**Hand-over note: visit to a data-centre operator**

They want a vertical metered rack PDU: a power strip that stands at the back of a server rack and takes no equipment space. They expect to buy 4,000 a year and aim for a factory cost of 110 euros.

**Power**
- 230 V, 16 A continuous, from a CEE 7 wall socket up to 2.5 m from the strip's end.
- Sixteen C13 and four C19 outlets to IEC 60320. Plugs must pull out with 10 to 50 N (C13) and 15 to 60 N (C19).
- The building's breaker protects the strip. Nothing in it may cut the loads, even if the metering dies.

**Metering**
- Volts, amps, watts and energy, read at the strip and over Ethernet, with a warning of earth leakage.
- One RJ45 port for the network and one for their climate probe.

**Fitting**
- The free space is 50 mm wide, 55 mm deep without plugs, and 1,120 mm long.
- Behind it is a flat tray with pairs of M6 cage nuts. The nuts of a pair sit 31 mm apart across the tray; the two pairs are 977.9 mm apart in height.
- One technician fits and removes it from the rear aisle with a screwdriver. Mass with cord: 2.2 kg at most.

**Treatment**
- Each outlet sees 60 N outward, 100 N inward, and 150 N sideways when a cord snags. The mains cord sees a 60 N pull.
- The air is at 0 to 45 °C. They refuse fans.

**Safety**
- IP20: no finger reaches live metal.
- At least 6 mm between mains and data circuits.
- At most 0.1 ohm from the plug's earth to the housing.

Nobody repairs these on site. A faulty strip is unplugged and replaced while the servers run from the rack's second feed.

---

**What the brief fixes**

The cage nuts set the length: the body must end just short of screws 977.9 mm apart. Twenty outlets and a meter share that length. The worst mechanical case is the snagged cord, because 150 N acts at the front face, 45 mm from the tray. Electrically, all 16 A may flow to the last two outlets.

**1. Fitting twenty outlets between the screws**

- The C13s stand with their 31.5 mm recess across the strip, at 35 mm pitch. Turned lengthwise, each needs 8 mm more. That adds 128 mm and makes 1,133 mm over the tabs, above the 1,120 limit.
- The C19s lie with their 36 mm recess along the strip, at 56 mm pitch. Across it, recess and two 1.5 mm walls need 39 mm, and the rails leave 36.
- The row is meter 128, C19s 224, blank 25, C13s 560 and end blank 8.5 mm. With 1.5 mm of take-up the channel is 947 mm long.

**2. An open channel with rails**

- The housing is a 45 x 45 mm channel in 6063-T6 with 1.5 mm walls. One extrusion gives the walls, two hooked rails and two screw ports. It is sawn, drilled for the earth stud and anodised with the stud's seat masked.
- A closed tube would need an opening for every outlet, and separate fixings inside.
- A plain 1 mm steel channel weighs 133 mm² x 947 mm x 7.85 g/cm³ = 0.99 kg against 0.59 kg here. The strip would reach 2.3 kg and miss the mass limit.
- An open channel can spread under a sideways tug, so each outlet has four beads behind the rails' lips. After 0.2 mm of play its edge meets one wall while the opposite beads pull the other.
- Each wall then takes 75 N at 42 mm. Spread over about 118 mm of length, that gives 3,150 / 44 = 71 MPa.

**3. Three bars instead of 57 wire links**

- Looping wires between twenty outlets takes 57 links and 114 crimps. The cost aim speaks against that. Three tinned copper bars run behind all outlets, and the contacts are soldered to them.
- Each bar is 0.8 x 6.35 mm: 16 / 5.08 = 3.1 A/mm². At the 1.7 mm latch hole it is 4.3 A/mm², where the receptacle shares the current. The section also makes a standard 6.3 mm push-on tab.
- A C13 has earth in the middle and a C19 has it at one side, so earth and neutral must cross. They do so under the blank, 3 mm apart in depth. Each bar stays in one piece, without a joint at the crossing.

**4. One contact for both outlets**

- Both plugs have pins 2 mm thick, so one phosphor bronze contact serves all 60 places. At 240,000 a year it comes from one progressive die.
- Its throat is 1.45 mm wide, so each leaf spreads 0.275 mm. I estimate 14 N a leaf; at a friction of 0.3, six leaves hold a plug with 25 N.

**5. A row that grows when warm**

- The modules butt, and a rubber pad squeezed by 2 mm at the far end keeps the joints shut.
- Plastic at about 50 µm/m·K grows more than copper at 17. Over 763 mm and 30 K the difference is 0.76 mm, or 0.38 mm each way if the bars settle centrally. The contacts float 0.7 mm each way. The 0.32 mm left must also take the scatter in length of the butted modules, which isn't worked out yet.

**6. Mouldings**

- Outlet modules and their rear covers are glass-filled PBT V0 of a CTI 600 grade, since they hold live metal. The meter panel and blanks are PC-ABS V0.
- Two slides in the mould form the rail grooves and the windows for the covers' hooks. The chambers are cored from behind.
- A 0.5 mm polycarbonate film lines the channel's rear wall and the rear 18 mm of its side walls.

**7. A meter beside the loads' path**

- Line and neutral run past the boards straight to the bars. Line passes a current transformer and both pass a residual current transformer, so a dead meter leaves every outlet live.
- A short on the power board could trip the building's breaker and cut every load. The board therefore has its own 0.5 A fuse.
- Near the cord, live copper passes close behind the display's pins. A guard of folded 0.5 mm polycarbonate film, glued to the control board, covers them.
- The boards are stacked 20 mm apart. End to end, the 101.5 mm power board would lengthen the channel to about 1,048 mm and put the rack screws behind it.
- A two-line display shows the readings; a button with 0.25 mm stroke changes the page.

**8. End plates that are also the brackets**

- Plates of 1.52 mm HC340LA steel, laser cut, bent and powder coated, close the ends and carry the tabs. Toothed washers under their screws earth them.
- Slots 7 x 17 mm put screws 972 to 994 mm apart, which includes 977.9. The outer slots are 31 mm apart and leave a screwdriver clear of the cord.

**Bought parts**

- H05V2V2-F cord with angled CEE 7/7 plug, 3 m, 3 x 1.5 mm²; strain relief bushing
- Display, two RJ45 jacks, key switch, LED
- Two current transformers, fuse, board header and socket, spacers
- Push-on receptacles, earth stud with lugs and nuts, screws and washers

**Order of assembly**

1. Slide the liner into the channel and clinch in the earth stud.
2. Build both boards, glue the guard over the display's pins and screw the boards to the meter panel.
3. Peg the contacts to the bars and solder them, away from any plastic.
4. Put the modules on the bars one by one; each links to the last.
5. Pass the cord through its plate and the transformers, crimp the receptacles and push them on. Link the meter to the row and snap on the covers.
6. Slide the row in from the far end. Stop 20 mm short, tighten the earth lugs from the front, then push it home.
7. Fit the pad, both plates and the bushing.
8. Test earth, insulation and polarity, then calibrate.

**Check against the brief**

- Outlets and ports: met; sixteen C13, four C19, two RJ45.
- 16 A continuous: to be tested for warmth. The bars carry 3.1 A/mm² and 4.3 at the latch hole, but the cord's cores carry 16 / 1.5 = 10.7. At 45 °C a common PVC cord is good for 16 x 0.79 = 12.6 A, so this one is H05V2V2-F, rated to 90 °C. At 16 A its cores warm by about 40 K, to 85 °C in the open. Inside the strip the air is warmer and only 5 K are left, so their temperature there must be worked out before release.
- Cord reach 2.5 m: met, about 2.8 m outside.
- Plug grip: to be tested; 25 N estimated. Friction alone holds the plugs.
- Loads never cut: to be tested; no switch or breaker in the path, and the power board's 0.5 A fuse must blow before a short on it trips the building's breaker.
- Metering and leakage warning: not shown. The boards are drawn without their circuits; supply module, voltage transformer, and metering and network circuits must be added, then tested.
- Space: met; 45 mm wide, 46 deep over the jacks and LED, 1,005 long over the tabs.
- Cage nuts and screwdriver: met.
- Mass: met, 1.9 kg calculated.
- 60 N outward: to be tested. A tab sees 60 x 14.7 / 17.3 = 51 MPa, but the contacts' shoulders bear on narrow lands: about 0.75 mm wide in a C19, and 0.8 mm in a C13 at the end of the contact's float.
- 100 N inward: met; the plug stops on the face, which rests on the rails. Over one 35 mm module each rail bends at 50 x 3 / 13.1 = 11 MPa, and 6063-T6 yields at about 170.
- 150 N sideways: to be tested. Near an end the far screw takes 150 x 45 / 38 = 178 N, which puts 151 MPa in the tab if its full width shares the load, and more near the screw. Mild steel may take a small set there, so the plates are HC340LA, which yields at 340.
- Cord pull of 60 N: to be tested.
- 0 to 45 °C without a fan: to be tested. The bars lose about 1.4 W with cold copper, and the meter about 1.5 W.
- IP20: met; the widest open joint is 1.5 mm.
- 6 mm from mains to data: to be tested on the finished boards. The nearest live core's copper passes about 7 mm behind the jacks' pins, but only about 4 behind the display's pins near the cord. The film guard shields these pins. The shortest way round it is 3.8 mm along the board, 0.5 under its lip and 3.9 on to the copper, about 8 in all.
- Earth 0.1 ohm: to be tested; the cord takes 0.0175 x 3 / 1.5 = 0.035 ohm.
- 110 euros: not costed. The bars, the single contact and the one-piece channel section serve it.

Trade-offs I accept: line and earth contacts in a C13 nose are only 2.6 mm apart before play, the earth lugs are awkward to tighten, and nothing inside can be repaired. Play leaves 1.8 mm, and common PBT needs 2.5 of creepage at 250 V; outlets and covers are therefore of a CTI 600 grade, which needs 1.25.

**Open points**

- Holding up its release: the tests named above.
- Still to be worked out before release: the factory cost, the boards' circuits, the scatter of the row and the cores' temperature inside the strip.

design.py (build123d, millimetres) builds the pieces and their assembly, and ends with product, the parts list, where each made piece names the folder of its shop programs. Part 1 of 2:

FILE: design.py
"""Vertical metered rack PDU, 230 V 16 A: a meter, four C19 and sixteen C13 outlets in an aluminium channel."""
from math import cos, radians, sin, tan
from types import SimpleNamespace

from build123d import *

# Pieces that sit in the housing are drawn with X along it, Y up and Z toward the user. Depths count back from the face.

# The row of modules, from the cord end
PANEL_L, BLANK_L, END_BLANK_L = 128, 25, 8.5
TAKE_UP = 1.5  # the modules butt; this room at the far plate is for their tolerance and warmth
C19 = SimpleNamespace(  # IEC 60320 sheet J. Outlines: width, height, corner radius, bevel
    count=4, pitch=56, start=PANEL_L, border=(44.5, 36.5), deep=20, slot=(7.2, 2.4),
    nose=(28, 20, 3.5, 0), recess=(36, 28.5, 6, 0),
    poles={"E": (0, 4, 0), "N": (-6.5, -4, 0), "L": (6.5, -4, 180)},  # x, y, turn of the contact
    bar_side=1,  # the bars lie outside the contacts' tails
    pockets=[(-10, 4.3, 4.6, 8), (8.8, 4.3, 7, 8), (0, -4.3, 2.4, 8)])  # core out the nose
C13 = SimpleNamespace(  # IEC 60320 sheet F
    count=16, pitch=35, start=C19.start + C19.count * C19.pitch + BLANK_L, border=(29.5, 36.5), deep=18, slot=(4.6, 2.4),
    nose=(15.8, 23, 2, 4.5), recess=(23.5, 31.5, 3.5, 7),
    poles={"E": (2, 0, 0), "N": (-2, 7, 180), "L": (-2, -7, 180)},
    bar_side=-1, pockets=[])
LENGTH = C13.start + C13.count * C13.pitch + END_BLANK_L + TAKE_UP

# Housing
SIDE, WALL = 45, 1.5
INNER = SIDE / 2 - WALL
RAIL_AT, RAIL_W, LIP_H, LIP_T = 4.2, 3, 1.8, 1.2  # depth of the rails' front and their reach; a lip turns forward at each tip
PORT_Y, PORT_R, PORT_GAP, PILOT = 19.5, 2.4, 1.2, 2.3  # screw ports for ST2.9
STUD_X, STUD_Y, STUD_D, STUD_L = 9, 10, 4, 15  # earth stud in the rear wall, clear of the cord
BITE_T, EYE_T, WASHER_T, LOCK_T, NUT_H = 0.5, 0.8, 0.8, 0.9, 3.2  # on it: a toothed washer, then twice lug, washer, spring washer and nut
LINER_T, LINER_R, LINER_H, LINER_HOLE, LINER_PLAY = 0.5, 1, 18, 13, 0.2
LINER_L = LENGTH - 3  # room for the film to grow when warm

# End plates
SHEET, BEND_R, TAB_L, TAB_R, SCREW_HOLE = 1.52, 1.5, 29, 3, 3.2
SLOT_L, SLOT_W, SLOT_AT, SLOT_PITCH = 17, 7, 18, 15.5  # for M6 rack screws
BUSH_HOLE, BUSH_FLATS, BUSH_GRIP, CORD_D = 15.9, 14, 1.8, 9  # BUSH_GRIP: the thickest panel that the bushing takes
TOOTHED_T = 0.4  # earthing washers under the screw heads

# Mouldings
PLAY, DRAFT, SKIN = 0.2, 0.5, 1.5
FACE_H, FACE_T, SEAM = 2 * (INNER - PLAY), 2.2, 0.3
GROOVE, SKIRT, PLAIN_WEB = RAIL_AT + WALL + PLAY, 7.9, 16  # depth of the groove and the skirt; half the skirt's inner height on panel and blanks
LEAD_L, LEAD_H = 2, 0.8  # the grooves' flared mouths
BEAD_L, BEAD_T, BEAD_IN = 7, RAIL_W - LIP_T - 2 * PLAY, 0.5  # four beads behind an outlet's face hook the rails' lips and tie the walls
LINK_NECK, LINK_HEAD, LINK_PLAY = 2.4, 10, 0.15  # a T on each module drops into a notch of the next
PAD_L, PAD_W, PAD_T, PAD_NOTCH = 10.5, 31, 5, (3.5, LINK_HEAD + 1)  # self-adhesive rubber pad in the end blank: squeezed by 2, it closes the row with 50 N
LINE_W, LINE_DEEP, LINE_R, FUNNEL = 0.8, 0.5, 1.5, 0.4  # border round each outlet; lead-in of its slots
BACK = 21.5  # depth of the back of all noses
COMB_AT, COMB_W, COMB_H, COMB_SLOT = 2, 21, 16, 1.1  # the wall beside each nose whose slots seat the bars
LUG_Y, LUG_W, LUG_H, WINDOW_H = 14.1, 14, 5.7, 3.2  # the covers' catches
COVER_W, COVER_T, COVER_PLAY, HOOK_W, HOOK_GAP, BARB = 37, 2, 0.3, 9.5, 1.2, 0.75
COVER_GAP = 0.8  # between neighbours, for the vestige of the gate on a cover's end
COVER_H = SIDE - WALL - LINER_T - COVER_PLAY - COVER_T - BACK  # the rear wall backs the covers
BARRIER_Y, BARRIER_L, BARRIER_T = 3.5, 16, 1.4
COVER_Y, CATCH = LUG_Y + SKIN, COVER_H - WINDOW_H - PLAY / 2  # middle of its walls, whose draft gives the play; from its floor to the barbs
HOOK_Y = COVER_Y - SKIN / 2 + 0.15  # inner face of a hook at its barb

# Contacts and bus bars. A contact's z = 0 is the back of its nose.
STRIP, FOLD_R, LEAF_R = 0.61, 1.25, 2.5
LEAF_W, JAW, SPINE_X, SPINE_Z = 6.2, 1.6, 5.5, (1.6, 8.5)  # JAW: half the width inside the fold
LEAF_ROOT, THROAT_Z, LEAF_IN, FLARE, FLARE_L = 10.2, 14.7, 13, 28, 1.9  # the throat is 1.45 wide: each leaf presses a pin of 2 with 14 N
TAIL_W, TAIL_L = 5.7, COVER_H  # the tail stands on the cover's floor, to one side and clear of its neighbour's
FLOAT = 0.7  # of a contact along its chamber: the butted row scatters in length, and grows more than the bars when warm
CHAMBER, CHAMBER_R = (SPINE_X + LEAF_W / 2 + 2 * FLOAT, 5.2), (1.3, 0.3)  # corners at the fold and at the leaves
BAR_T, BAR_W, BAR_R, BAR_END = 0.8, 6.35, 3, LENGTH - 14  # 5.1 mm2, in one length behind all twenty outlets
BAR_AT = {"E": 15.1, "N": 5.7, "L": 5.7}  # behind the noses: earth crosses neutral under the blank, 3 further back
PEG_D = 1.5  # matching holes in tail and bar: the jig pegs each contact in place, and the solder runs through both
TAB_X, DETENT_AT, DETENT_D = {"E": 147, "N": 139, "L": 139}, 3.8, 1.7  # each bar begins as a push-on tab 6.3 x 0.8, IEC 61210
CLIP_L, CLIP_W, CLIP_H, CLIP_T, CRIMP_L, CRIMP_D = 7.5, 7.6, 2.4, 0.4, 10.5, 3.6  # the receptacles on these tabs
CORE_D, SLEEVED_D, LEAD_D = 2.9, 3.8, 2  # the cord's cores of 1.5 mm2, line and neutral sleeved past the boards; leads of 0.5 mm2

# Meter, in x from the cord end and y from the middle
FIELD, FIELD_DEEP = (124, 38.6), 0.5
LCD_AT, LCD_VIEW, LCD_SIZE = (46.5, 0), (56, 15), (62, 20, 5.5)
LENS, LENS_T, LENS_R = (LCD_VIEW[0] + 3, LCD_VIEW[1] + 3), 0.8, 1  # guards the display, flush in a rebate
LAN_AT, SENSOR_AT, JACK, JACK_H, JACK_SILL, JACK_TIN = (95.5, 7.5), (116, 7.5), (17, 17.5), 16.5, -2.5, 0.25
JACK_CUT = (JACK[0] + 4 * PLAY, JACK[1] + 4 * PLAY)
BUTTON_AT, BUTTON_D, BUTTON_PROUD, STROKE = (111, -10), 7, 0.3, 0.25
BRIM_D, BRIM_T, BRIM_GAP, SHANK_D = 9, 1, 0.5, 5.6  # the button's brim keeps it behind the panel
LED_AT, LED_D = (122, -14), 3
POSTS, BOSS_AT, BOSS_D, BOSS_HOLE = [(28.5, 13.5), (28.5, -13.5), (82, 13.5), (68, -13.5)], (122, -6), 5.8, 2.5
BOARD_T, BOARD_H, SPACER_L, PIN_HOLE, PIN_L, GRID = 1.6, 39, 20, 1, 3, 2.54
CONTROL_X, CONTROL_DEPTH, POWER_X = (12, 127), 15.5, (24.5, 126)
POWER_DEPTH = CONTROL_DEPTH + BOARD_T + SPACER_L
HEADER_AT, SOCKET_H = (48, -14.5), 8.5
LANE_Y = 7.5  # line and neutral run straight through both transformers and on between supply module and voltage transformer
LOAD_CT = SimpleNamespace(at=(37, LANE_Y), size=(9, 15, 17), hole=5)
LEAK_CT = SimpleNamespace(at=(66.5, LANE_Y), size=(10, 18, 18.5), hole=8.5)
CT_EYE = 9.5  # their holes over the board
TAPS = {"L": (123, -15.5), "N": (123.5, 6)}  # the power board's mains holes
SHIELD_AT = (105.8, 14.5)  # the control board's hole for the lead that earths the jacks' shells
FUSE_AT, FUSE_SIZE = (112, -9), (5.3, 16, 5.3)  # between the line's tap and the supply module
GUARD_X, GUARD_W, GUARD_RISE = (13.25, 19.2, 21, 25.5), 16, 1.8  # film over the display's pins near the cord: its lip, its slope's two ends and its foot's end
SWITCH_H, SWITCH_HEAD, SWITCH_GRIP = 7.3, 2.4, 2.5
BUTTON_H = CONTROL_DEPTH - SWITCH_H + SWITCH_GRIP + BUTTON_PROUD
BRIM_Z = BUTTON_H - BUTTON_PROUD - FACE_T - BRIM_GAP - BRIM_T
# Solder pins of the bought parts, in the order of their numbers
JACK_PINS = [((k - 3.5) * GRID / 2, -4 - k % 2 * GRID) for k in range(8)] + [(x, 6) for x in (-6, -3.5, 3.5, 6)] + [(-7.5, 0), (7.5, 0)]
LCD_PINS = [(x, (k - 1.5) * GRID) for x in (-29, 29) for k in range(4)]
HEADER_PINS = [((k - 3.5) * GRID, 0) for k in range(8)]
SWITCH_PINS = [(x, y) for y in (2.25, -2.25) for x in (-3.25, 3.25)]
LED_PINS = [(-GRID / 2, 0), (GRID / 2, 0)]
CT_PINS = [(0, -5), (0, 5)]

# Plug, CEE 7/7, angled
PLUG_D, PLUG_NOSE, PLUG_H, PLUG_PIN, PLUG_PIN_L, PLUG_APART, PLUG_FLOOR = 36.8, 17.5, 34, 4.8, 19, 19, 15.2
NECK_Z, NECK_L, SLEEVE_L, SLEEVE_RIBS, SLEEVE_DROOP = -25, 28, 26, 4, 12
SLEEVE_AT = Location((2 - NECK_L, 0, NECK_Z), (0, -90 - SLEEVE_DROOP, 0))
PLUG_AT = Pos(281, 145, 36.5) * Rot(0, 20, 0) * Rot(7, 0, 0)
TIE_AT = (108, 151, 1.5 * CORD_D)  # middle of the hank

UP = (Align.CENTER, Align.CENTER, Align.MIN)
DOWN = (Align.CENTER, Align.CENTER, Align.MAX)
ON_SILL = (Align.CENTER, Align.MIN, Align.MAX)


def behind(depth):
    return Plane.XY.offset(-depth)


def housing_section():
    with BuildSketch() as section:  # x: depth, y: up
        Rectangle(SIDE, SIDE, align=(Align.MIN, Align.CENTER))
        fillet(section.vertices().group_by(Axis.X)[-1], 1)
        Rectangle(SIDE - WALL, 2 * INNER, align=(Align.MIN, Align.CENTER), mode=Mode.SUBTRACT)
        for s in (-1, 1):
            with Locations((RAIL_AT + WALL / 2, s * (INNER - RAIL_W / 2))):
                Rectangle(WALL, RAIL_W)
            with Locations((RAIL_AT - LIP_H / 2, s * (INNER - RAIL_W + LIP_T / 2))):
                Rectangle(LIP_H, LIP_T)
            with Locations((SIDE / 2, s * (PORT_Y + INNER) / 2)):
                Rectangle(2 * PORT_R, INNER - PORT_Y)
            with Locations((SIDE / 2, s * PORT_Y)):
                Circle(PORT_R)
                Circle(PILOT / 2, mode=Mode.SUBTRACT)
            with Locations((SIDE / 2, s * (PORT_Y - PORT_R))):
                Rectangle(PORT_GAP, 2 * PORT_R, mode=Mode.SUBTRACT)
        fillet([v for v in section.vertices() if v.X < SIDE / 4 or abs(abs(v.Y) - INNER) < 0.01], 0.4)
    return section.sketch


def make_housing():
    with BuildPart() as housing:
        with BuildSketch(Plane.YZ):
            add(housing_section())
        extrude(amount=LENGTH)
        with Locations(Location((STUD_X, SIDE, STUD_Y), (-90, 0, 0))):
            Hole(STUD_D / 2, WALL)
    return housing.part


def make_liner():
    half = INNER - LINER_PLAY - LINER_T / 2
    with BuildPart() as liner:
        with BuildSketch(Plane.YZ.offset(LINER_PLAY)):
            with BuildLine():
                FilletPolyline((-half, LINER_H), (-half, LINER_T / 2), (half, LINER_T / 2), (half, LINER_H), radius=LINER_R + LINER_T / 2)
            trace(line_width=LINER_T)
        extrude(amount=LINER_L, dir=(1, 0, 0))
        with Locations((STUD_X, STUD_Y)):
            Hole(LINER_HOLE / 2)
    return liner.part


def plate_holes(cord):
    with BuildSketch() as holes:
        if cord:  # the flats keep the bushing from turning
            Circle(BUSH_HOLE / 2)
            Rectangle(BUSH_FLATS, BUSH_HOLE, mode=Mode.INTERSECT)
        with GridLocations(0, 2 * PORT_Y, 1, 2):
            Circle(SCREW_HOLE / 2)
    return holes.sketch


def make_plate(cord):
    rear = SIDE / 2 - SHEET / 2
    with BuildPart() as plate:
        with BuildSketch():
            with BuildLine():
                FilletPolyline((-SHEET / 2, -SIDE / 2), (-SHEET / 2, rear), (-TAB_L, rear), radius=BEND_R + SHEET / 2)
            trace(line_width=SHEET)
        extrude(amount=SIDE / 2, both=True)
        fillet(plate.edges().filter_by(Axis.Y).group_by(Axis.X)[0], TAB_R)
        with BuildSketch(Plane.YZ):
            add(plate_holes(cord))
        extrude(amount=-SHEET, mode=Mode.SUBTRACT)
        with BuildSketch(Plane.XZ.offset(-SIDE / 2)):
            with Locations((-SLOT_AT, 0)), GridLocations(0, SLOT_PITCH, 1, 3):
                SlotOverall(SLOT_L, SLOT_W)
        extrude(amount=SHEET, mode=Mode.SUBTRACT)
    return plate.part


def make_cord_plate():
    return make_plate(cord=True)


def make_far_plate():
    return make_plate(cord=False)


def side_cores(flange, web, windows=False):
    """What the mould's two slides form: the grooves for the rails and, on an outlet, the windows for the cover's hooks."""
    mouth = flange / 2 + 0.5
    with BuildPart() as cores:
        with BuildSketch(Plane.XZ.offset(web + SKIN + PLAY)):
            Polygon((mouth, -FACE_T), (-mouth, -FACE_T), (-mouth, -GROOVE - LEAD_H), (LEAD_L - mouth, -GROOVE),
                    (mouth - LEAD_L, -GROOVE), (mouth, -GROOVE - LEAD_H), align=None)
        extrude(amount=20, taper=-DRAFT)
        if windows:
            with BuildSketch(Plane.XZ.offset(LUG_Y - SKIN)):
                with Locations((0, -BACK - PLAY - WINDOW_H / 2)):
                    Rectangle(HOOK_W + 2 * PLAY, WINDOW_H)
            extrude(amount=20, taper=-DRAFT)
        mirror(about=Plane.XZ)
    return cores.part


def frame(length, web, flange, first=False, last=False):
    """The face and skirt that all modules have. flange: the length that reaches behind the rails."""
    with BuildPart() as body:
        Box(length, FACE_H, FACE_T, align=DOWN)
        chamfer(body.edges().filter_by(Axis.Y).group_by(Axis.Z)[-1], SEAM)
        with BuildSketch(behind(FACE_T)):
            Rectangle(length, 2 * (web + SKIN + 1.5 * PLAY))
            Rectangle(flange, FACE_H)
            if not last:
                with Locations((length / 2, 0)):
                    Rectangle(2 * (SKIN + LINK_PLAY), LINK_NECK)
                with Locations((length / 2 + 1.5 * SKIN + LINK_PLAY, 0)):
                    Rectangle(SKIN, LINK_HEAD)
        extrude(amount=FACE_T - SKIRT, taper=DRAFT)
        with BuildSketch(behind(FACE_T)):
            RectangleRounded(length - 2 * SKIN, 2 * web, 0.8)
            with Locations((-length / 2 + SKIN, 0)):
                if not first:
                    Rectangle(3 * SKIN, LINK_NECK + 2 * LINK_PLAY)
            with Locations((length / 2 - SKIN, 0)):
                if last:  # open toward the far plate, for the pad
                    Rectangle(3 * SKIN, 2 * web)
        extrude(amount=FACE_T - SKIRT, taper=-DRAFT, mode=Mode.SUBTRACT)
    return body.part


def make_blank(length=BLANK_L, last=False):
    with BuildPart() as blank:
        add(frame(length, PLAIN_WEB, length, last=last))
        add(side_cores(length, PLAIN_WEB), mode=Mode.SUBTRACT)
    return blank.part


def make_end_blank():
    return make_blank(END_BLANK_L, last=True)


def make_pad():
    with BuildPart() as pad:  # at its free size
        with BuildSketch():
            Rectangle(PAD_L, PAD_W)
            with Locations((-PAD_L / 2, 0)):  # clears the last outlet's T
                Rectangle(2 * PAD_NOTCH[0], PAD_NOTCH[1], mode=Mode.SUBTRACT)
        extrude(amount=PAD_T)
    return pad.part


def keyed(w, h, r, bevel):
    """An IEC outline; the bevelled corners lie on the earth's side."""
    with BuildSketch() as outline:
        Rectangle(w, h)
        if bevel:
            chamfer(outline.vertices().group_by(Axis.X)[-1], bevel)
        fillet(outline.vertices(), r)
    return outline.sketch


def poles(o):
    return [Location((x, y), turn) for x, y, turn in o.poles.values()]


def bar_y(o, pole):
    _, y, turn = o.poles[pole]
    return y + (JAW + STRIP / 2 + o.bar_side * (STRIP + BAR_T) / 2) * cos(radians(turn))


def flange_of(o):
    return o.pitch - 2 * (BEAD_IN + BEAD_L + SKIN)


def recess(o):
    """The room round an outlet's nose, for the plug's shroud."""
    with BuildPart() as room:
        with BuildSketch():
            add(keyed(*o.recess))
        extrude(amount=-o.deep, taper=DRAFT)
        with BuildSketch():  # the nose's draft straddles the standard's size
            add(keyed(*o.nose))
            offset(amount=-PLAY / 2)
        extrude(amount=-o.deep, taper=-DRAFT, mode=Mode.SUBTRACT)
    return room.part


def chambers(o):
    with BuildSketch() as chamber:
        Rectangle(*CHAMBER)
        for end, radius in zip((0, -1), CHAMBER_R):
            fillet(chamber.vertices().group_by(Axis.X)[end], radius)
    with BuildPart() as rooms:
        with BuildSketch(behind(FACE_T)) as plan:
            with Locations(*poles(o)), Locations(((LEAF_W / 2 - SPINE_X) / 2, 0)):
                add(chamber.sketch)
            for x, y, w, h in o.pockets:
                with Locations((x, y)):
                    RectangleRounded(w, h, 1)
        extrude(amount=FACE_T - BACK, taper=-DRAFT)
        with BuildSketch(behind(BACK - 2 * FUNNEL)):  # lead-in for the contacts
            add(plan.sketch_local)
        extrude(amount=-2 * FUNNEL, taper=-25)
    return rooms.part


def make_module(o):
    """An outlet in one moulding: face, recess, nose and the seats of the bars."""
    web, floor, comb_x = o.recess[1] / 2, o.deep + SKIN, o.nose[0] / 2 + COMB_AT
    with BuildPart() as module:
        add(frame(o.pitch, web, flange_of(o)))
        with BuildSketch(behind(FACE_T)):  # cup round the recess
            add(keyed(*o.recess))
            offset(amount=SKIN)
        extrude(amount=FACE_T - floor, taper=DRAFT)
        with BuildSketch(behind(BACK)):  # back of the nose
            add(keyed(*o.nose))
        extrude(amount=BACK - o.deep, taper=-DRAFT)
        add(recess(o), mode=Mode.SUBTRACT)
        add(chambers(o), mode=Mode.SUBTRACT)
        with BuildSketch(behind(FUNNEL)) as slots:
            with Locations(*poles(o)):
                Rectangle(*o.slot)
        extrude(amount=FUNNEL - FACE_T, mode=Mode.SUBTRACT)
        extrude(slots.sketch, amount=FUNNEL, taper=-35, mode=Mode.SUBTRACT)
        with BuildSketch():  # border line
            RectangleRounded(o.border[0] + LINE_W, o.border[1] + LINE_W, LINE_R)
            offset(amount=-LINE_W, mode=Mode.SUBTRACT)
        extrude(amount=-LINE_DEEP, mode=Mode.SUBTRACT)
        with BuildSketch(behind(FACE_T)) as beads:
            with GridLocations(o.pitch - BEAD_L - 2 * BEAD_IN, FACE_H - BEAD_T, 2, 2):
                Rectangle(BEAD_L, BEAD_T)
            chamfer(beads.vertices(), BEAD_T / 3)
        extrude(amount=FACE_T + PLAY - RAIL_AT)
        with BuildSketch(behind(floor)):  # lugs for the cover
            with GridLocations(0, 2 * LUG_Y, 1, 2):
                Rectangle(LUG_W, SKIN)
        extrude(amount=floor - BACK - LUG_H, taper=DRAFT)
        with BuildSketch(behind(floor)):  # comb
            with Locations((comb_x, 0)):
                Rectangle(SKIN, COMB_W)
        extrude(amount=floor - BACK - COMB_H, taper=DRAFT)
        for pole, behind_nose in BAR_AT.items():
            with BuildSketch(behind(BACK + behind_nose - BAR_W / 2)):
                with Locations((comb_x, bar_y(o, pole))):
                    Rectangle(2 * SKIN, COMB_SLOT)
            extrude(amount=-COMB_H, taper=-DRAFT, mode=Mode.SUBTRACT)
        add(side_cores(flange_of(o), web, windows=True), mode=Mode.SUBTRACT)
    return module.part


def make_c19_module():
    return make_module(C19)


def make_c13_module():
    return make_module(C13)


def hook_cores():
    """The steel that reaches through a cover's floor to the barbs."""
    with BuildPart() as cores:
        with BuildSketch(behind(CATCH)):
            with GridLocations(0, 2 * (HOOK_Y - SKIN), 1, 2):
                Rectangle(HOOK_W + 2 * PLAY, 2 * SKIN)
        extrude(amount=COVER_H + COVER_T, taper=-DRAFT)
    return cores.part


def make_cover(o):
    length = o.pitch - COVER_GAP
    with BuildPart() as cover:
        Box(length, COVER_W, COVER_T, align=UP)
        with BuildSketch():
            with GridLocations(0, 2 * COVER_Y, 1, 2):
                Rectangle(length, SKIN)
                Rectangle(HOOK_W + 2 * HOOK_GAP, SKIN, mode=Mode.SUBTRACT)
                Rectangle(HOOK_W, SKIN)
            with GridLocations(0, 2 * BARRIER_Y, 1, 2):  # barriers between the tails
                Rectangle(BARRIER_L, BARRIER_T)
        extrude(amount=-COVER_H, taper=DRAFT)
        with BuildSketch(Plane.YZ):  # barbs, with a lead-in of 25 degrees
            with Locations((HOOK_Y, -CATCH)):
                Polygon((PLAY, 0), (-BARB, 0), (-BARB, -0.5), (PLAY, -0.5 - (BARB + PLAY) / tan(radians(25))), align=None)
            mirror(about=Plane.YZ)
        extrude(amount=HOOK_W / 2 - PLAY, both=True)
        add(hook_cores(), mode=Mode.SUBTRACT)
    return cover.part


def make_c19_cover():
    return make_cover(C19)


def make_c13_cover():
    return make_cover(C13)

def make_contact():
    mid = JAW + STRIP / 2
    throat = mid - (THROAT_Z - LEAF_ROOT) * tan(radians(LEAF_IN))
    tip = (throat + FLARE_L * sin(radians(FLARE)), THROAT_Z + FLARE_L * cos(radians(FLARE)))
    with BuildPart() as contact:
        with BuildSketch(Plane.YZ):  # two leaves that pinch the pin
            with BuildLine():
                FilletPolyline((mid, SPINE_Z[0]), (mid, LEAF_ROOT), (throat, THROAT_Z), tip, radius=LEAF_R + STRIP / 2)
            trace(line_width=STRIP)
        extrude(amount=LEAF_W / 2, both=True)
        mirror(about=Plane.XZ)
        with BuildSketch(Plane.XY.offset(SPINE_Z[0])):  # the fold that joins them
            with BuildLine():
                FilletPolyline((0, mid), (STRIP / 2 - SPINE_X, mid), (STRIP / 2 - SPINE_X, -mid), (0, -mid), radius=FOLD_R + STRIP / 2)
            trace(line_width=STRIP)
        extrude(amount=SPINE_Z[1] - SPINE_Z[0], dir=(0, 0, 1))
        with Locations((LEAF_W / 4, mid, SPINE_Z[0])):
            Box(LEAF_W / 2, STRIP, SPINE_Z[0], align=DOWN)
        with Locations((TAIL_W / 2, mid, 0)):  # tail: its shoulder takes the plug's pull, its end the push
            Box(TAIL_W, STRIP, TAIL_L, align=DOWN)
        with Locations(*[Location((TAIL_W / 2, mid, -BAR_AT[pole]), (90, 0, 0)) for pole in "EL"]):
            Hole(PEG_D / 2)
    return contact.part


def bar_path(pole):
    """Straight behind the C19 row, across under the blank, straight behind the C13 row."""
    near, far = bar_y(C19, pole), bar_y(C13, pole)
    return [(TAB_X[pole], near), (C13.start - BLANK_L, near), (C13.start, far), (BAR_END, far)]

def pegs(o, pole):
    x, _, turn = o.poles[pole]
    return [middle + x + TAIL_W / 2 * cos(radians(turn)) for middle in middles(o)]


def make_bar(pole):
    with BuildPart() as bar:
        with BuildSketch():
            with BuildLine():
                FilletPolyline(*bar_path(pole), radius=BAR_R)
            trace(line_width=BAR_T)
        extrude(amount=BAR_W / 2, both=True)
        chamfer(bar.edges().filter_by(Axis.Z).group_by(Axis.X)[0], PLAY)
        with Locations(Location((TAB_X[pole] + DETENT_AT, bar_y(C19, pole), 0), (90, 0, 0))):
            Hole(DETENT_D / 2)
        with Locations(*[Location((x, 0, 0), (90, 0, 0)) for o in (C19, C13) for x in pegs(o, pole)]):
            Hole(PEG_D / 2)
    return bar.part


def make_earth_bar():
    return make_bar("E")


def make_neutral_bar():
    return make_bar("N")


def make_line_bar():
    return make_bar("L")


def make_lens():
    with BuildPart() as lens:
        with BuildSketch():
            RectangleRounded(*LENS, LENS_R)
        extrude(amount=LENS_T)
    return lens.part


def make_panel():
    with BuildPart() as panel:
        with Locations((PANEL_L / 2, 0)):
            add(frame(PANEL_L, PLAIN_WEB, PANEL_L, first=True))
            add(side_cores(PANEL_L, PLAIN_WEB), mode=Mode.SUBTRACT)
            Box(*FIELD, FIELD_DEEP, align=DOWN, mode=Mode.SUBTRACT)
        with BuildSketch(behind(FIELD_DEEP)):
            with Locations(LCD_AT):
                RectangleRounded(LENS[0] + 2 * PLAY, LENS[1] + 2 * PLAY, LENS_R)
        extrude(amount=-LENS_T, mode=Mode.SUBTRACT)
        with BuildSketch():
            with Locations(LCD_AT):
                Rectangle(*LCD_VIEW)
            with Locations(LAN_AT, SENSOR_AT):
                Rectangle(*JACK_CUT)
            with Locations(BUTTON_AT):
                Circle(BUTTON_D / 2 + PLAY)
            with Locations(LED_AT):
                Circle(LED_D / 2 + 1.5 * PLAY)
        extrude(amount=-FACE_T, mode=Mode.SUBTRACT)
        with BuildSketch(behind(FACE_T)):  # the skirt makes room for the jacks
            with Locations(LAN_AT, SENSOR_AT):
                Rectangle(*JACK_CUT)
        extrude(amount=FACE_T - SKIRT, taper=-DRAFT, mode=Mode.SUBTRACT)
        with BuildSketch(behind(SKIRT)):  # ties from the bosses to the skirt
            with Locations(*[(x, y / abs(y) * PLAIN_WEB) for x, y in POSTS]):
                Rectangle(BOSS_D - 1, 2)
        extrude(amount=SKIRT - FACE_T, taper=-DRAFT)
        with BuildSketch(behind(CONTROL_DEPTH)):
            with Locations(*POSTS, BOSS_AT):
                Circle(BOSS_D / 2)
        extrude(amount=CONTROL_DEPTH - FACE_T, taper=-2 * DRAFT)
        with BuildSketch(behind(CONTROL_DEPTH)):
            with Locations(*POSTS, BOSS_AT):
                Circle(BOSS_HOLE / 2)
        extrude(amount=CONTROL_DEPTH - FACE_T, taper=DRAFT, mode=Mode.SUBTRACT)
    return panel.part


def button_socket():
    with BuildPart() as socket:  # slips over the switch's square stem
        with BuildSketch():
            Rectangle(SWITCH_HEAD + PLAY, SWITCH_HEAD + PLAY)
        extrude(amount=SWITCH_GRIP, taper=DRAFT)
        Cone(1.1, 0.95, BUTTON_H - 2, align=UP)
    return socket.part


def make_button():
    with BuildPart() as button:
        for d, height in ((BUTTON_D, BUTTON_H - BRIM_Z), (BRIM_D, BRIM_T), (SHANK_D, -BRIM_Z)):
            with BuildSketch(Plane.XY.offset(BRIM_Z)):
                Circle(d / 2)
            extrude(amount=height, taper=DRAFT)
        fillet(button.edges().sort_by(Axis.Z)[-1], 0.8)
        add(button_socket(), mode=Mode.SUBTRACT)
    return button.part


def board(span, screws, parts):
    """A bare board, with the holes for its screws and for the pins of the parts that are pieces of their own."""
    with BuildPart() as bare:
        with BuildSketch():
            with Locations((sum(span) / 2, 0)):
                RectangleRounded(span[1] - span[0], BOARD_H, 1)
            with Locations(*screws):
                Circle(SCREW_HOLE / 2, mode=Mode.SUBTRACT)
            for at, pins in parts:
                with Locations(at), Locations(*pins):
                    Circle(PIN_HOLE / 2, mode=Mode.SUBTRACT)
        extrude(amount=BOARD_T)
    return bare.part


def make_control_board():
    return board(CONTROL_X, [*POSTS, BOSS_AT], [(LAN_AT, JACK_PINS), (SENSOR_AT, JACK_PINS), (LCD_AT, LCD_PINS),
                                               (HEADER_AT, HEADER_PINS), (BUTTON_AT, SWITCH_PINS), (LED_AT, LED_PINS)])


def make_power_board():
    return board(POWER_X, POSTS, [(HEADER_AT, HEADER_PINS), (LOAD_CT.at, CT_PINS), (LEAK_CT.at, CT_PINS)])


def make_pin_guard():
    lip, slope, foot, end = GUARD_X
    top = -GUARD_RISE - LINER_T / 2
    with BuildPart() as guard:  # z = 0 is the back of the control board
        with BuildSketch(Plane.XZ):
            with BuildLine():
                FilletPolyline((lip, -PLAY), (lip, top), (slope, top), (foot, -LINER_T / 2), (end, -LINER_T / 2), radius=LINER_R + LINER_T / 2)
            trace(line_width=LINER_T)
        extrude(amount=GUARD_W / 2, both=True)
    return guard.part


# Bought parts
def solder_pins(places, length=PIN_L, side=0.5):
    with BuildPart() as pins:
        with Locations(*places):
            Box(side, side, length, align=DOWN)
    return pins.part


def make_display():
    top = CONTROL_DEPTH - FACE_T - PLAY
    with BuildPart() as display:
        with Locations((0, 0, top)):
            Box(*LCD_SIZE, align=DOWN)
        with GridLocations(2 * LCD_PINS[-1][0], 0, 2, 1):  # header strips
            Box(GRID, 4 * GRID, top - LCD_SIZE[2], align=UP)
        add(solder_pins(LCD_PINS))
    return display.part


def make_jack_lamps():
    with BuildPart() as lamps:
        with Locations((-5.2, 6.5, JACK_H), (5.2, 6.5, JACK_H)):
            Box(3, 2.2, 2, align=DOWN)
    return lamps.part


def make_jack():
    with BuildPart() as jack:  # RJ45, IEC 60603-7, upright, latch up
        Box(JACK[0] - 2 * JACK_TIN, JACK[1] - 2 * JACK_TIN, JACK_H - JACK_TIN, align=UP)
        with Locations((0, JACK_SILL, JACK_H)):
            Box(11.9, 6.8, 8.7, align=ON_SILL, mode=Mode.SUBTRACT)
            Box(6.3, 8.4, 11, align=ON_SILL, mode=Mode.SUBTRACT)
            Box(4.06, 10.2, 11, align=ON_SILL, mode=Mode.SUBTRACT)
        with Locations((0, JACK_SILL, JACK_H - 2.4)):  # room behind the catch
            Box(6.3, 10.2, 8.6, align=ON_SILL, mode=Mode.SUBTRACT)
        add(make_jack_lamps(), mode=Mode.SUBTRACT)
    return jack.part


def make_jack_shell():
    with BuildPart() as shell:
        Box(*JACK, JACK_H, align=UP)
        Box(JACK[0] - 2 * JACK_TIN, JACK[1] - 2 * JACK_TIN, JACK_H - JACK_TIN, align=UP, mode=Mode.SUBTRACT)
        with Locations((0, JACK_SILL, JACK_H)):
            Box(13, 7.4, JACK_TIN, align=ON_SILL, mode=Mode.SUBTRACT)
            Box(6.8, 10.4, JACK_TIN, align=ON_SILL, mode=Mode.SUBTRACT)
        add(make_jack_lamps(), mode=Mode.SUBTRACT)
    return shell.part


def make_jack_contacts():
    with BuildPart() as contacts:
        with Locations((0, JACK_SILL, JACK_H - 2.5)), GridLocations(1.02, 0, 8, 1):
            Box(0.45, 0.5, 6, align=ON_SILL)
        add(solder_pins(JACK_PINS))
    return contacts.part


def make_switch():
    with BuildPart() as switch:
        Box(6, 6, 3.5, align=UP)
        with Locations((0, 0, 3.5)):
            Cylinder(1.85, 2.6, mode=Mode.SUBTRACT)
        with Locations((0, 0, 1.3)):
            add(solder_pins(SWITCH_PINS, 1.3 + PIN_L, 0.6))
    return switch.part


def make_switch_stem():
    with BuildPart() as stem:
        with Locations((0, 0, 2.7)):
            Cylinder(1.75, 1.6, align=UP)
            Box(SWITCH_HEAD, SWITCH_HEAD, SWITCH_H - 2.7, align=UP)
    return stem.part


def make_led():
    with BuildPart() as led:
        Cylinder(LED_D / 2, CONTROL_DEPTH + 1, align=UP)
        fillet(led.edges().sort_by(Axis.Z)[-1], LED_D / 2 - 0.1)
        Cylinder(2, CONTROL_DEPTH - FACE_T - 1.5, align=UP)  # its spacer
        add(solder_pins(LED_PINS))
    return led.part


def make_header():
    with BuildPart() as header:
        Box(len(HEADER_PINS) * GRID, GRID, SPACER_L - SOCKET_H - 0.5, align=UP)
        with Locations((0, 0, SPACER_L - SOCKET_H + 5.5)):
            add(solder_pins(HEADER_PINS, SPACER_L - SOCKET_H + 5.5 + PIN_L, 0.64))
    return header.part


def make_socket():
    with BuildPart() as socket:
        Box(len(HEADER_PINS) * GRID, 2.5, SOCKET_H, align=UP)
        with Locations((0, 0, SOCKET_H)):
            add(solder_pins(HEADER_PINS, 6.5, 0.9), mode=Mode.SUBTRACT)
        add(solder_pins(HEADER_PINS))
    return socket.part


def make_transformer(ct):
    with BuildPart() as transformer:
        Box(*ct.size, align=UP)
        fillet(transformer.edges().filter_by(Axis.X).group_by(Axis.Z)[-1], ct.size[1] / 2 - 0.5)
        with Locations(Location((0, 0, CT_EYE), (0, 90, 0))):
            Hole(ct.hole / 2)
        add(solder_pins(CT_PINS))
    return transformer.part


def make_fuse():
    with BuildPart() as fuse:  # surface-mounted
        Box(*FUSE_SIZE, align=UP)
    return fuse.part


def make_ring(bore, outside, height):
    with BuildPart() as ring:  # spacers and washers; a toothed washer's teeth and a spring washer's split are left off
        Cylinder(outside / 2, height, align=UP)
        Hole(bore / 2)
    return ring.part


def make_screw(length):
    with BuildPart() as screw:  # ST2.9 pan head
        Cylinder(2.75, 2.4, align=UP)
        fillet(screw.edges().sort_by(Axis.Z)[-1], 1)
        Cylinder(1.45, length, align=DOWN)
        chamfer(screw.edges().sort_by(Axis.Z)[0], 1)
        with Locations((0, 0, 2.4)):
            Box(3, 0.7, 1.4, align=DOWN, mode=Mode.SUBTRACT)
            Box(0.7, 3, 1.4, align=DOWN, mode=Mode.SUBTRACT)
    return screw.part


def make_stud():
    with BuildPart() as stud:
        Cylinder(STUD_D / 2, STUD_L, align=UP)
    return stud.part


def make_nut():
    with BuildPart() as nut:
        with BuildSketch():
            RegularPolygon(3.5, 6, major_radius=False)
            Circle(STUD_D / 2, mode=Mode.SUBTRACT)
        extrude(amount=NUT_H)
    return nut.part


def make_lug():
    with BuildPart() as lug:  # DIN 46234 4-2.5
        with BuildSketch():
            Circle(4)
            Rectangle(8, 3, align=(Align.MIN, Align.CENTER))
            Circle(2.15, mode=Mode.SUBTRACT)
        extrude(amount=EYE_T)
        with BuildSketch(Plane.YZ.offset(7)):
            with Locations((0, 2)):
                Circle(2)
                Circle(1.15, mode=Mode.SUBTRACT)
        extrude(amount=5)
    return lug.part


def make_receptacle():
    floor = -BAR_T / 2 - CLIP_T
    with BuildPart() as receptacle:  # for a tab 6.3 x 0.8 that begins at x = 0
        with BuildSketch(Plane.YZ):
            with Locations((floor + CLIP_H / 2, 0)):
                RectangleRounded(CLIP_H, CLIP_W, 0.6)
                Rectangle(CLIP_H - 2 * CLIP_T, CLIP_W - 2 * CLIP_T, mode=Mode.SUBTRACT)
            with Locations((floor + CLIP_H, 0)):  # two rolls, which the tab lifts by 0.1
                Rectangle(CLIP_H - CLIP_T - BAR_T + 0.1, 2 + 2 * CLIP_T, align=(Align.MAX, Align.CENTER))
                Rectangle(CLIP_H - CLIP_T, 2, align=(Align.MAX, Align.CENTER), mode=Mode.SUBTRACT)
        extrude(amount=CLIP_L)
        with Locations((DETENT_AT, -BAR_T / 2, 0)):  # its latch drops into the tab's hole
            Box(DETENT_D - 0.5, CLIP_T, 1, align=(Align.CENTER, Align.MIN, Align.CENTER))
        with Locations((0, floor, 0)):
            Box(2, CLIP_T, CRIMP_D - CLIP_T, align=(Align.MAX, Align.MIN, Align.CENTER))
        with BuildSketch(Plane.YZ.offset(-1)):  # crimp barrel
            Circle(CRIMP_D / 2)
            Circle(CRIMP_D / 2 - CLIP_T, mode=Mode.SUBTRACT)
        extrude(amount=1 - CRIMP_L)
    return receptacle.part


def make_receptacle_sleeve():
    with BuildPart() as sleeve:
        with BuildSketch(Plane.YZ.offset(CLIP_L + 0.5)):
            RectangleRounded(CRIMP_D + 1.2, CLIP_W + 1.4, 1)
            Rectangle(CRIMP_D, CLIP_W, mode=Mode.SUBTRACT)
        extrude(amount=-CLIP_L - CRIMP_L - 2)
    return sleeve.part


def make_bushing():
    with BuildPart() as bushing:  # its halves kink and clamp the cord; drawn with a straight bore
        Cylinder(BUSH_HOLE / 2 - 0.1, BUSH_GRIP, align=DOWN)
        with Locations((0, 0, -BUSH_GRIP)):  # snaps behind the plate
            Cone(BUSH_HOLE / 2 - 0.9, BUSH_HOLE / 2 + 0.5, 10.4, align=DOWN)
        Box(BUSH_FLATS - 0.2, 30, 30, mode=Mode.INTERSECT)
        with BuildSketch():
            Circle(9.45)
            Rectangle(BUSH_FLATS + 2.4, 20, mode=Mode.INTERSECT)
        extrude(amount=6.5)
        fillet(bushing.faces().sort_by(Axis.Z)[-1].edges(), 0.8)
        Hole(CORD_D / 2)
        Box(0.3, 10, 30, align=(Align.CENTER, Align.MIN, Align.CENTER), mode=Mode.SUBTRACT)  # between its halves
    return bushing.part


def make_plug():
    with BuildPart() as plug:
        with BuildSketch():
            Circle(PLUG_D / 2)
            with GridLocations(0, PLUG_D, 1, 2):  # grooves for the socket's ribs
                Rectangle(5.4, 5, mode=Mode.SUBTRACT)
            with GridLocations(2 * PLUG_FLOOR + 10, 0, 2, 1):  # channels for its earth clips
                Rectangle(10, 9, mode=Mode.SUBTRACT)
            with Locations((10, 0)):  # for a French socket's earth pin
                Circle(2.6, mode=Mode.SUBTRACT)
        extrude(amount=-PLUG_NOSE)
        with Locations((0, 0, -PLUG_NOSE)):
            Cylinder(PLUG_D / 2, PLUG_H - PLUG_NOSE, align=DOWN)
        fillet(plug.edges().sort_by(Axis.Z)[0], 9)
        with BuildSketch(Plane.YZ.offset(-5)):
            with Locations((0, NECK_Z)):
                RectangleRounded(20, 14.5, 5)
        extrude(amount=5 - NECK_L)
        with Locations(SLEEVE_AT):  # ribbed bend relief
            Cylinder(CORD_D / 2 + 0.8, SLEEVE_L, align=UP)
            for k in range(SLEEVE_RIBS):
                with Locations((0, 0, (k + 1) * SLEEVE_L / SLEEVE_RIBS)):
                    Cylinder(CORD_D / 2 + 2.5 - 0.3 * k, 4, align=DOWN)
    return plug.part


def make_plug_contacts():
    with BuildPart() as contacts:
        with GridLocations(0, PLUG_APART, 1, 2):
            Cylinder(PLUG_PIN / 2, PLUG_PIN_L, align=UP)
        fillet(contacts.edges().group_by(Axis.Z)[-1], 1.7)
        with GridLocations(2 * PLUG_FLOOR + 0.8, 0, 2, 1):
            Box(0.8, 5, PLUG_NOSE - 1, align=DOWN)
    return contacts.part


def point(x, y=0, depth=0):
    """From the face's x, y and depth to the product's frame."""
    return Vector(x, depth, SIDE / 2 + y)


def seat(x, y=0, depth=0, turn=0, flip=False):
    return Pos(point(x, y, depth)) * Rot(-90 if flip else 90, 0, 0) * Rot(0, 0, turn)


def middles(o):
    return [o.start + (k + 0.5) * o.pitch for k in range(o.count)]


def tab(pole, along=0):
    """A place on the line of a bar's tab."""
    return TAB_X[pole] + along, bar_y(C19, pole), BACK + BAR_AT[pole]


def cable(d, colour, points):
    ways = [(points[min(k + 1, len(points) - 1)] - points[max(k - 1, 0)]).normalized() for k in range(len(points))]
    return {"d": d, "finish": f"{colour} plastic", "through": [["frame", list(p), list(w)] for p, w in zip(points, ways)]}


def core(colour, *places, d=CORE_D):
    return cable(d, colour, [p if isinstance(p, Vector) else point(*p) for p in places])


def cord_path():
    """From the bushing round the hank to the plug. Each bight: its tip, its half width, and its two places in the tie."""
    bights = [((235, 178, 5), 15, (-1, -1), (1, -1)), ((-18, 188, 6), 20, (1, -1), (0, -1)),
              ((228, 180, 13), 13, (0, -1), (1, 0)), ((4, 207, 9), 15, (1, 0), (0, 0)),
              ((215, 174, 20), 12, (0, 0), (0, 1)), ((6, 189, 21), 17, (0, 1), (-1, 0)),
              ((234, 164, 23), 10, (-1, 0), (1, 1)), ((6, 192, 32), 13, (1, 1), (-1, 1))]
    tie = Vector(TIE_AT)
    path = [point(12, 0, SIDE / 2), point(-10, 0, SIDE / 2), Vector(-42, 24, 20), Vector(-68, 48, 11), Vector(-66, 84, 5), Vector(-28, 108, 4.5), Vector(40, 130, 4.5)]
    for tip, half, out, back in bights:
        way = (Vector(tip) - tie).normalized()
        waist = Vector(tip) - way * 1.6 * half
        aside = Vector(0, half if way.X < 0 else -half, 0)
        path += [tie + Vector(0, *out) * CORD_D, waist + aside, Vector(tip), waist - aside]
    sleeve = [(PLUG_AT * SLEEVE_AT * Pos(0, 0, SLEEVE_L + far)).position for far in (20, 0)]
    return [*path, tie + Vector(0, *back) * CORD_D, Vector(160, 142, 26), *sleeve]


def tie_path():
    corners = [(1, 1.5), (1.5, 1), (1.5, -1), (1, -1.4), (-1, -1.4), (-1.5, -1), (-1.5, 1), (-1, 1.5), (1, 1.5)]
    return [Vector(TIE_AT) + Vector(0, *corner) * CORD_D for corner in corners]


if __name__ == "__main__":
    ROWS = [C19, C13]
    contact, lug, end_screw, board_screw = make_contact(), make_lug(), make_screw(13), make_screw(32)
    c19, c13, c19_cover, c13_cover = make_c19_module(), make_c13_module(), make_c19_cover(), make_c13_cover()
    end_washer, spacer = make_ring(3.2, 6, TOOTHED_T), make_ring(3.2, 6, SPACER_L)
    washer, lock_washer, nut = make_ring(4.3, 9, WASHER_T), make_ring(4.1, 7.6, LOCK_T), make_nut()
    receptacle, sleeve = make_receptacle(), make_receptacle_sleeve()
    shell, jack, lamps, springs = make_jack_shell(), make_jack(), make_jack_lamps(), make_jack_contacts()
    lan, sensor, switch = (seat(*at, CONTROL_DEPTH) for at in (LAN_AT, SENSOR_AT, BUTTON_AT))
    near, far = Pos(0, SIDE / 2, SIDE / 2), Pos(LENGTH, SIDE / 2, SIDE / 2) * Rot(0, 180, 0)
    earth = seat(STUD_X, STUD_Y, SIDE - WALL)
    lugs = [earth * Pos(0, 0, BITE_T + k * (EYE_T + WASHER_T + LOCK_T + NUT_H)) * Rot(0, 0, turn) for k, turn in enumerate((-90, -80))]  # the cord's, the outlets'
    heads = [end * Pos(-SHEET, 0, z) * Rot(0, -90, 0) for end in (near, far) for z in (PORT_Y, -PORT_Y)]
    assembly = Compound(children=[
        Pos(0, 0, SIDE / 2) * make_housing(),  # Housing-1

        seat(0, 0, SIDE - WALL) * make_liner(),  # Liner-1
        near * make_cord_plate(),  # Cord plate-1
        far * make_far_plate(),  # Far plate-1
        *[head * end_washer for head in heads],  # Plate toothed washer
        *[head * Pos(0, 0, TOOTHED_T) * end_screw for head in heads],  # Plate screw
        *[seat(x) * c19 for x in middles(C19)],  # C19 module
        *[seat(x) * c13 for x in middles(C13)],  # C13 module
        seat(C13.start - BLANK_L / 2) * make_blank(),  # Blank-1
        seat(LENGTH - TAKE_UP - END_BLANK_L / 2) * make_end_blank(),  # End blank-1
        seat(LENGTH - (TAKE_UP + END_BLANK_L - SKIN) / 2, 0, FACE_T + PAD_T) * make_pad(),  # End pad-1
        *[seat(x + dx, y, BACK, turn) * contact for o in ROWS for dx, y, turn in o.poles.values() for x in middles(o)],  # Contact
        seat(0, 0, BACK + BAR_AT["E"]) * make_earth_bar(),  # Earth bus bar-1
        seat(0, 0, BACK + BAR_AT["N"]) * make_neutral_bar(),  # Neutral bus bar-1
        seat(0, 0, BACK + BAR_AT["L"]) * make_line_bar(),  # Line bus bar-1
        seat(*tab("E")) * receptacle,  # Earth receptacle-1
        *[seat(*tab(pole)) * receptacle for pole in "NL"],  # Mains receptacle
        *[seat(*tab(pole)) * sleeve for pole in "NL"],  # Mains receptacle sleeve
        *[seat(x, 0, BACK + COVER_H, flip=True) * c19_cover for x in middles(C19)],  # C19 cover
        *[seat(x, 0, BACK + COVER_H, flip=True) * c13_cover for x in middles(C13)],  # C13 cover
        seat(0) * make_panel(),  # Meter panel-1
        seat(*LCD_AT, FIELD_DEEP + LENS_T) * make_lens(),  # Display lens-1
        seat(0, 0, CONTROL_DEPTH + BOARD_T) * make_control_board(),  # Control board-1
        seat(0, 0, CONTROL_DEPTH + BOARD_T) * make_pin_guard(),  # Pin guard-1
        seat(*LCD_AT, CONTROL_DEPTH) * make_display(),  # Display-1
        lan * shell,  # Network jack shell-1
        lan * jack,  # Network jack-1
        lan * lamps,  # Network jack lamps-1
        lan * springs,  # Network jack contacts-1
        sensor * shell,  # Sensor jack shell-1
        sensor * jack,  # Sensor jack-1
        sensor * lamps,  # Sensor jack lamps-1
        sensor * springs,  # Sensor jack contacts-1
        switch * make_switch(),  # Tactile switch-1
        switch * make_switch_stem(),  # Tactile switch stem-1
        switch * Pos(0, 0, SWITCH_H - SWITCH_GRIP) * make_button(),  # Select button-1
        seat(*LED_AT, CONTROL_DEPTH) * make_led(),  # Status LED-1

        seat(*HEADER_AT, CONTROL_DEPTH + BOARD_T, flip=True) * make_header(),  # Board header-1
        seat(0, 0, POWER_DEPTH + BOARD_T) * make_power_board(),  # Power board-1
        seat(*HEADER_AT, POWER_DEPTH) * make_socket(),  # Board socket-1
        seat(*LOAD_CT.at, POWER_DEPTH) * make_transformer(LOAD_CT),  # Load current transformer-1
        seat(*LEAK_CT.at, POWER_DEPTH) * make_transformer(LEAK_CT),  # Residual current transformer-1
        seat(*FUSE_AT, POWER_DEPTH) * make_fuse(),  # Fuse-1
        *[seat(*at, POWER_DEPTH) * spacer for at in POSTS],  # Spacer
        *[seat(*at, POWER_DEPTH + BOARD_T, flip=True) * board_screw for at in POSTS],  # Board screw
        seat(*BOSS_AT, CONTROL_DEPTH + BOARD_T, flip=True) * make_screw(9.5),  # Short screw-1
        seat(STUD_X, STUD_Y, SIDE) * make_stud(),  # Earth stud-1
        earth * make_ring(4.3, 8, BITE_T),  # Toothed washer-1
        *[place * lug for place in lugs],  # Earth ring terminal
        *[place * Pos(0, 0, EYE_T) * washer for place in lugs],  # Earth washer
        *[place * Pos(0, 0, EYE_T + WASHER_T) * lock_washer for place in lugs],  # Earth spring washer
        *[place * Pos(0, 0, EYE_T + WASHER_T + LOCK_T) * nut for place in lugs],  # Earth nut
        near * Pos(-SHEET, 0, 0) * Rot(0, -90, 0) * Rot(0, 0, 90) * make_bushing(),  # Strain relief bushing-1
        PLUG_AT * make_plug(),  # Mains plug-1
        PLUG_AT * make_plug_contacts(),  # Mains plug contacts-1
    ])

    def copies(name, count, first=1):
        return [f"{name}-{k}" for k in range(first, first + count)]

    def put(names, way, travel):
        return {"put": names, "from": way, "travel": travel}

    def made(folder, material="PC-ABS V0", finish="#26282b plastic"):
        return {"folder": folder, "material": material, "finish": finish}

    def bought(name, material, finish, grams):
        return {"bought": name, "material": material, "finish": finish, "grams": grams}

    def jack_pieces(name, sold_as):
        return {f"{name} shell": bought(sold_as, "brass", "nickel", 1.5), name: bought(sold_as, "pbt", "black plastic", 3),
                f"{name} lamps": bought(sold_as, "epoxy", "#b9d98a plastic", 0.1), f"{name} contacts": bought(sold_as, "phosphor bronze", "gold", 0.15)}

    FRONT, REAR, NEAR, FAR = [0, -1, 0], [0, 1, 0], [-1, 0, 0], [1, 0, 0]
    SWITCH, PLUG = "snap-dome key switch 6 x 6, square stem 7.3 high, 3.2 N", "angled mains plug CEE 7/7, 16 A, 3 m cord H05V2V2-F 3 x 1.5 mm2"
    RECEPTACLE, CARRIER = "locking push-on receptacle 6.3 x 0.8, crimp 1.5 to 2.5 mm2, 20 A", "PBT-GF30 V0 CTI 600"
    bars = ["Earth bus bar-1", "Neutral bus bar-1", "Line bus bar-1"]
    on_bars = [copies("Contact", C19.count, 1 + k * C19.count) + copies("Contact", C13.count, 1 + 3 * C19.count + k * C13.count) for k in range(3)]
    receptacles = ["Earth receptacle-1", *copies("Mains receptacle", 2)]
    modules = [*copies("C19 module", C19.count), "Blank-1", *copies("C13 module", C13.count), "End blank-1"]
    covers = copies("C19 cover", C19.count) + copies("C13 cover", C13.count)
    jacks = [[f"{name}{part}-1" for part in ("", " shell", " lamps", " contacts")] for name in ("Network jack", "Sensor jack")]
    on_power = ["Board socket-1", "Load current transformer-1", "Residual current transformer-1", "Fuse-1"]
    on_stud = ["Toothed washer-1", *[f"Earth {part}-{k}" for k in (1, 2) for part in ("ring terminal", "washer", "spring washer", "nut")]]

    # Wiring. Each core ends in a crimp; the thin leads share these crimps, and are hooked through their boards and soldered
    eye, sheath, half = POWER_DEPTH - CT_EYE, 11, SLEEVED_D / 2
    mouth = [[(place * Pos(x, 0, 2)).position for x in (9, 15)] for place in lugs]
    crimp = {pole: [tab(pole, -CRIMP_L - 1), tab(pole, -CRIMP_L / 2)] for pole in BAR_AT}
    colours = {"E": "#8fb81e", "N": "blue", "L": "brown"}

    def through(ct, y=0, depth=0):
        return [(ct.at[0] + side * ct.size[0] / 2, LANE_Y + y, eye + depth) for side in (-1, 1)]

    wiring = [
        core(colours["L"], (sheath, 1.8, 21.5), *through(LOAD_CT), *through(LEAK_CT, depth=-half),
             (88, LANE_Y, eye), (105, LANE_Y, eye), (116, 0.5, 26.2), *crimp["L"], d=SLEEVED_D),
        core(colours["N"], (sheath, -1.8, 21.5), *through(LOAD_CT, -LOAD_CT.size[1] / 2 - half - 0.5, half), *through(LEAK_CT, depth=half),
             (88, LANE_Y, eye + SLEEVED_D), (105, LANE_Y, eye + SLEEVED_D), (116, 3.5, 29.5), *crimp["N"], d=SLEEVED_D),
        core(colours["E"], (sheath, 0, 24.7), (18, -5, 27), (19, -14, 32), (12, -14, 39), *mouth[0][::-1]),  # its slack makes it part last
        core(colours["E"], *mouth[1], (20, -11, 35), (29.5, -4.5, 33), (23.5, 10.5, 31), (24, 15.5, 29), (28.5, 18.4, 27.5),  # this bight lets the lug reach the stud before the row is home
             (45, 18.4, 27), (80, 18.3, 26.5), (90, 16.3, 25.5), (105, 14, 25.5), (124, 10, 33), *crimp["E"]),
        core(colours["E"], (*SHIELD_AT, CONTROL_DEPTH + BOARD_T), (106.5, 14, 21), (114, 12, 25), (126, 8.5, 31), *crimp["E"], d=LEAD_D),
        *[core(colours[pole], (x, y, POWER_DEPTH), (x, y, POWER_DEPTH - 4), *crimp[pole], d=LEAD_D) for pole, (x, y) in TAPS.items()]]

    product = {
        "name": "Vertical metered rack PDU, 230 V 16 A, 4 x C19 and 16 x C13",
        "yearly": 4000,
        "pieces": {
            "Housing": made("housing", "aluminium 6063-T6", "aluminium"),
            "Liner": made("liner", "PC V0", "white plastic"),
            "Cord plate": made("cord_plate", "steel HC340LA", "black paint"),
            "Far plate": made("far_plate", "steel HC340LA", "black paint"),
            "C19 module": made("c19_module", CARRIER), "C19 cover": made("c19_cover", CARRIER),
            "C13 module": made("c13_module", CARRIER), "C13 cover": made("c13_cover", CARRIER),
            "Blank": made("blank"), "End blank": made("end_blank"), "End pad": made("end_pad", "rubber EPDM", "black rubber"),
            "Meter panel": made("panel", finish="#17171c plastic"), "Display lens": made("lens", "PC V0", "clear"), "Select button": made("button"),
            "Contact": made("contact", "phosphor bronze", "tin"),
            **{f"{name} bus bar": made(f"{name.lower()}_bar", "copper", "tin") for name in ("Earth", "Neutral", "Line")},
            "Earth receptacle": {**bought(RECEPTACLE, "brass, tinned", "tin", 0.9), "flexible": True},
            "Mains receptacle": {**bought(f"insulated {RECEPTACLE}", "brass, tinned", "tin", 0.9), "flexible": True},
            "Mains receptacle sleeve": bought(f"insulated {RECEPTACLE}", "pa6", "blue plastic", 0.35),
            "Control board": made("control_board", "FR4", "green"), "Power board": made("power_board", "FR4", "green"),
            "Pin guard": made("pin_guard", "PC V0", "white plastic"),
            "Fuse": bought("surface-mount fuse 5.3 x 16, T 500 mA, 250 V, high breaking capacity", "glass", "white plastic", 1),
            "Display": bought("character LCD 16 x 2 with backlight, I2C, 3.3 V 0.1 W, 62 x 20", "glass", "#6f9fd0, lit", 12),
            **jack_pieces("Network jack", "upright RJ45 jack, shielded, 10/100 magnetics, two lamps"),
            **jack_pieces("Sensor jack", "upright RJ45 jack, shielded, two lamps"),
            "Tactile switch": bought(SWITCH, "pa6", "black plastic", 0.25), "Tactile switch stem": bought(SWITCH, "pom", "grey plastic", 0.06),
            "Status LED": bought("green LED 3 mm on a spacer, 2 V 5 mA", "epoxy", "green, lit", 0.3),
            "Board header": bought("stacking pin header 1x8, 2.54 mm pitch", "pbt", "black plastic", 1.2),
            "Board socket": bought("stacking socket 1x8, 2.54 mm pitch", "pbt", "black plastic", 0.35),
            "Load current transformer": bought("current transformer 20 A, 2000:1, hole 5", "pbt", "black plastic", 6),
            "Residual current transformer": bought("residual current transformer type A, 1000:1, hole 8.5", "pbt", "black plastic", 8),
            "Spacer": bought("round spacer M3 x 20, bore 3.2, outside 6, nylon", "pa6", "white plastic", 0.5),
            "Plate screw": {"bought": "TAPPING 2.9x13", "finish": "blackened steel"},
            "Plate toothed washer": bought("toothed lock washer DIN 6798 A 3.2", "spring steel", "blackened steel", 0.05),
            "Board screw": {"bought": "TAPPING 2.9x32"}, "Short screw": {"bought": "TAPPING 2.9x9.5"},
            "Earth stud": {"bought": f"STUD M4x{STUD_L}"}, "Earth washer": {"bought": "ISO7089 M4"}, "Earth nut": {"bought": "ISO4032 M4"},
            "Earth spring washer": bought("spring lock washer M4, DIN 127 B, 4.1 x 7.6 x 0.9", "zinc steel", "zinc steel", 0.19),
            "Toothed washer": bought("toothed lock washer DIN 6798 A 4.3", "spring steel", "zinc steel", 0.15),
            "Earth ring terminal": bought("bare ring terminal DIN 46234 4-2.5", "copper, tinned", "tin", 0.7),
            "Strain relief bushing": bought("strain relief bushing, hole 15.9 x 14, round cord 9, panel to 1.8", "pa6", "black plastic", 3),
            "Mains plug": bought(PLUG, "pvc", "#2b2d2c plastic", 370), "Mains plug contacts": bought(PLUG, "brass, nickel plated", "nickel", 7)},
        "bodies": {"frame": [], "button": ["Tactile switch stem-1", "Select button-1"]},
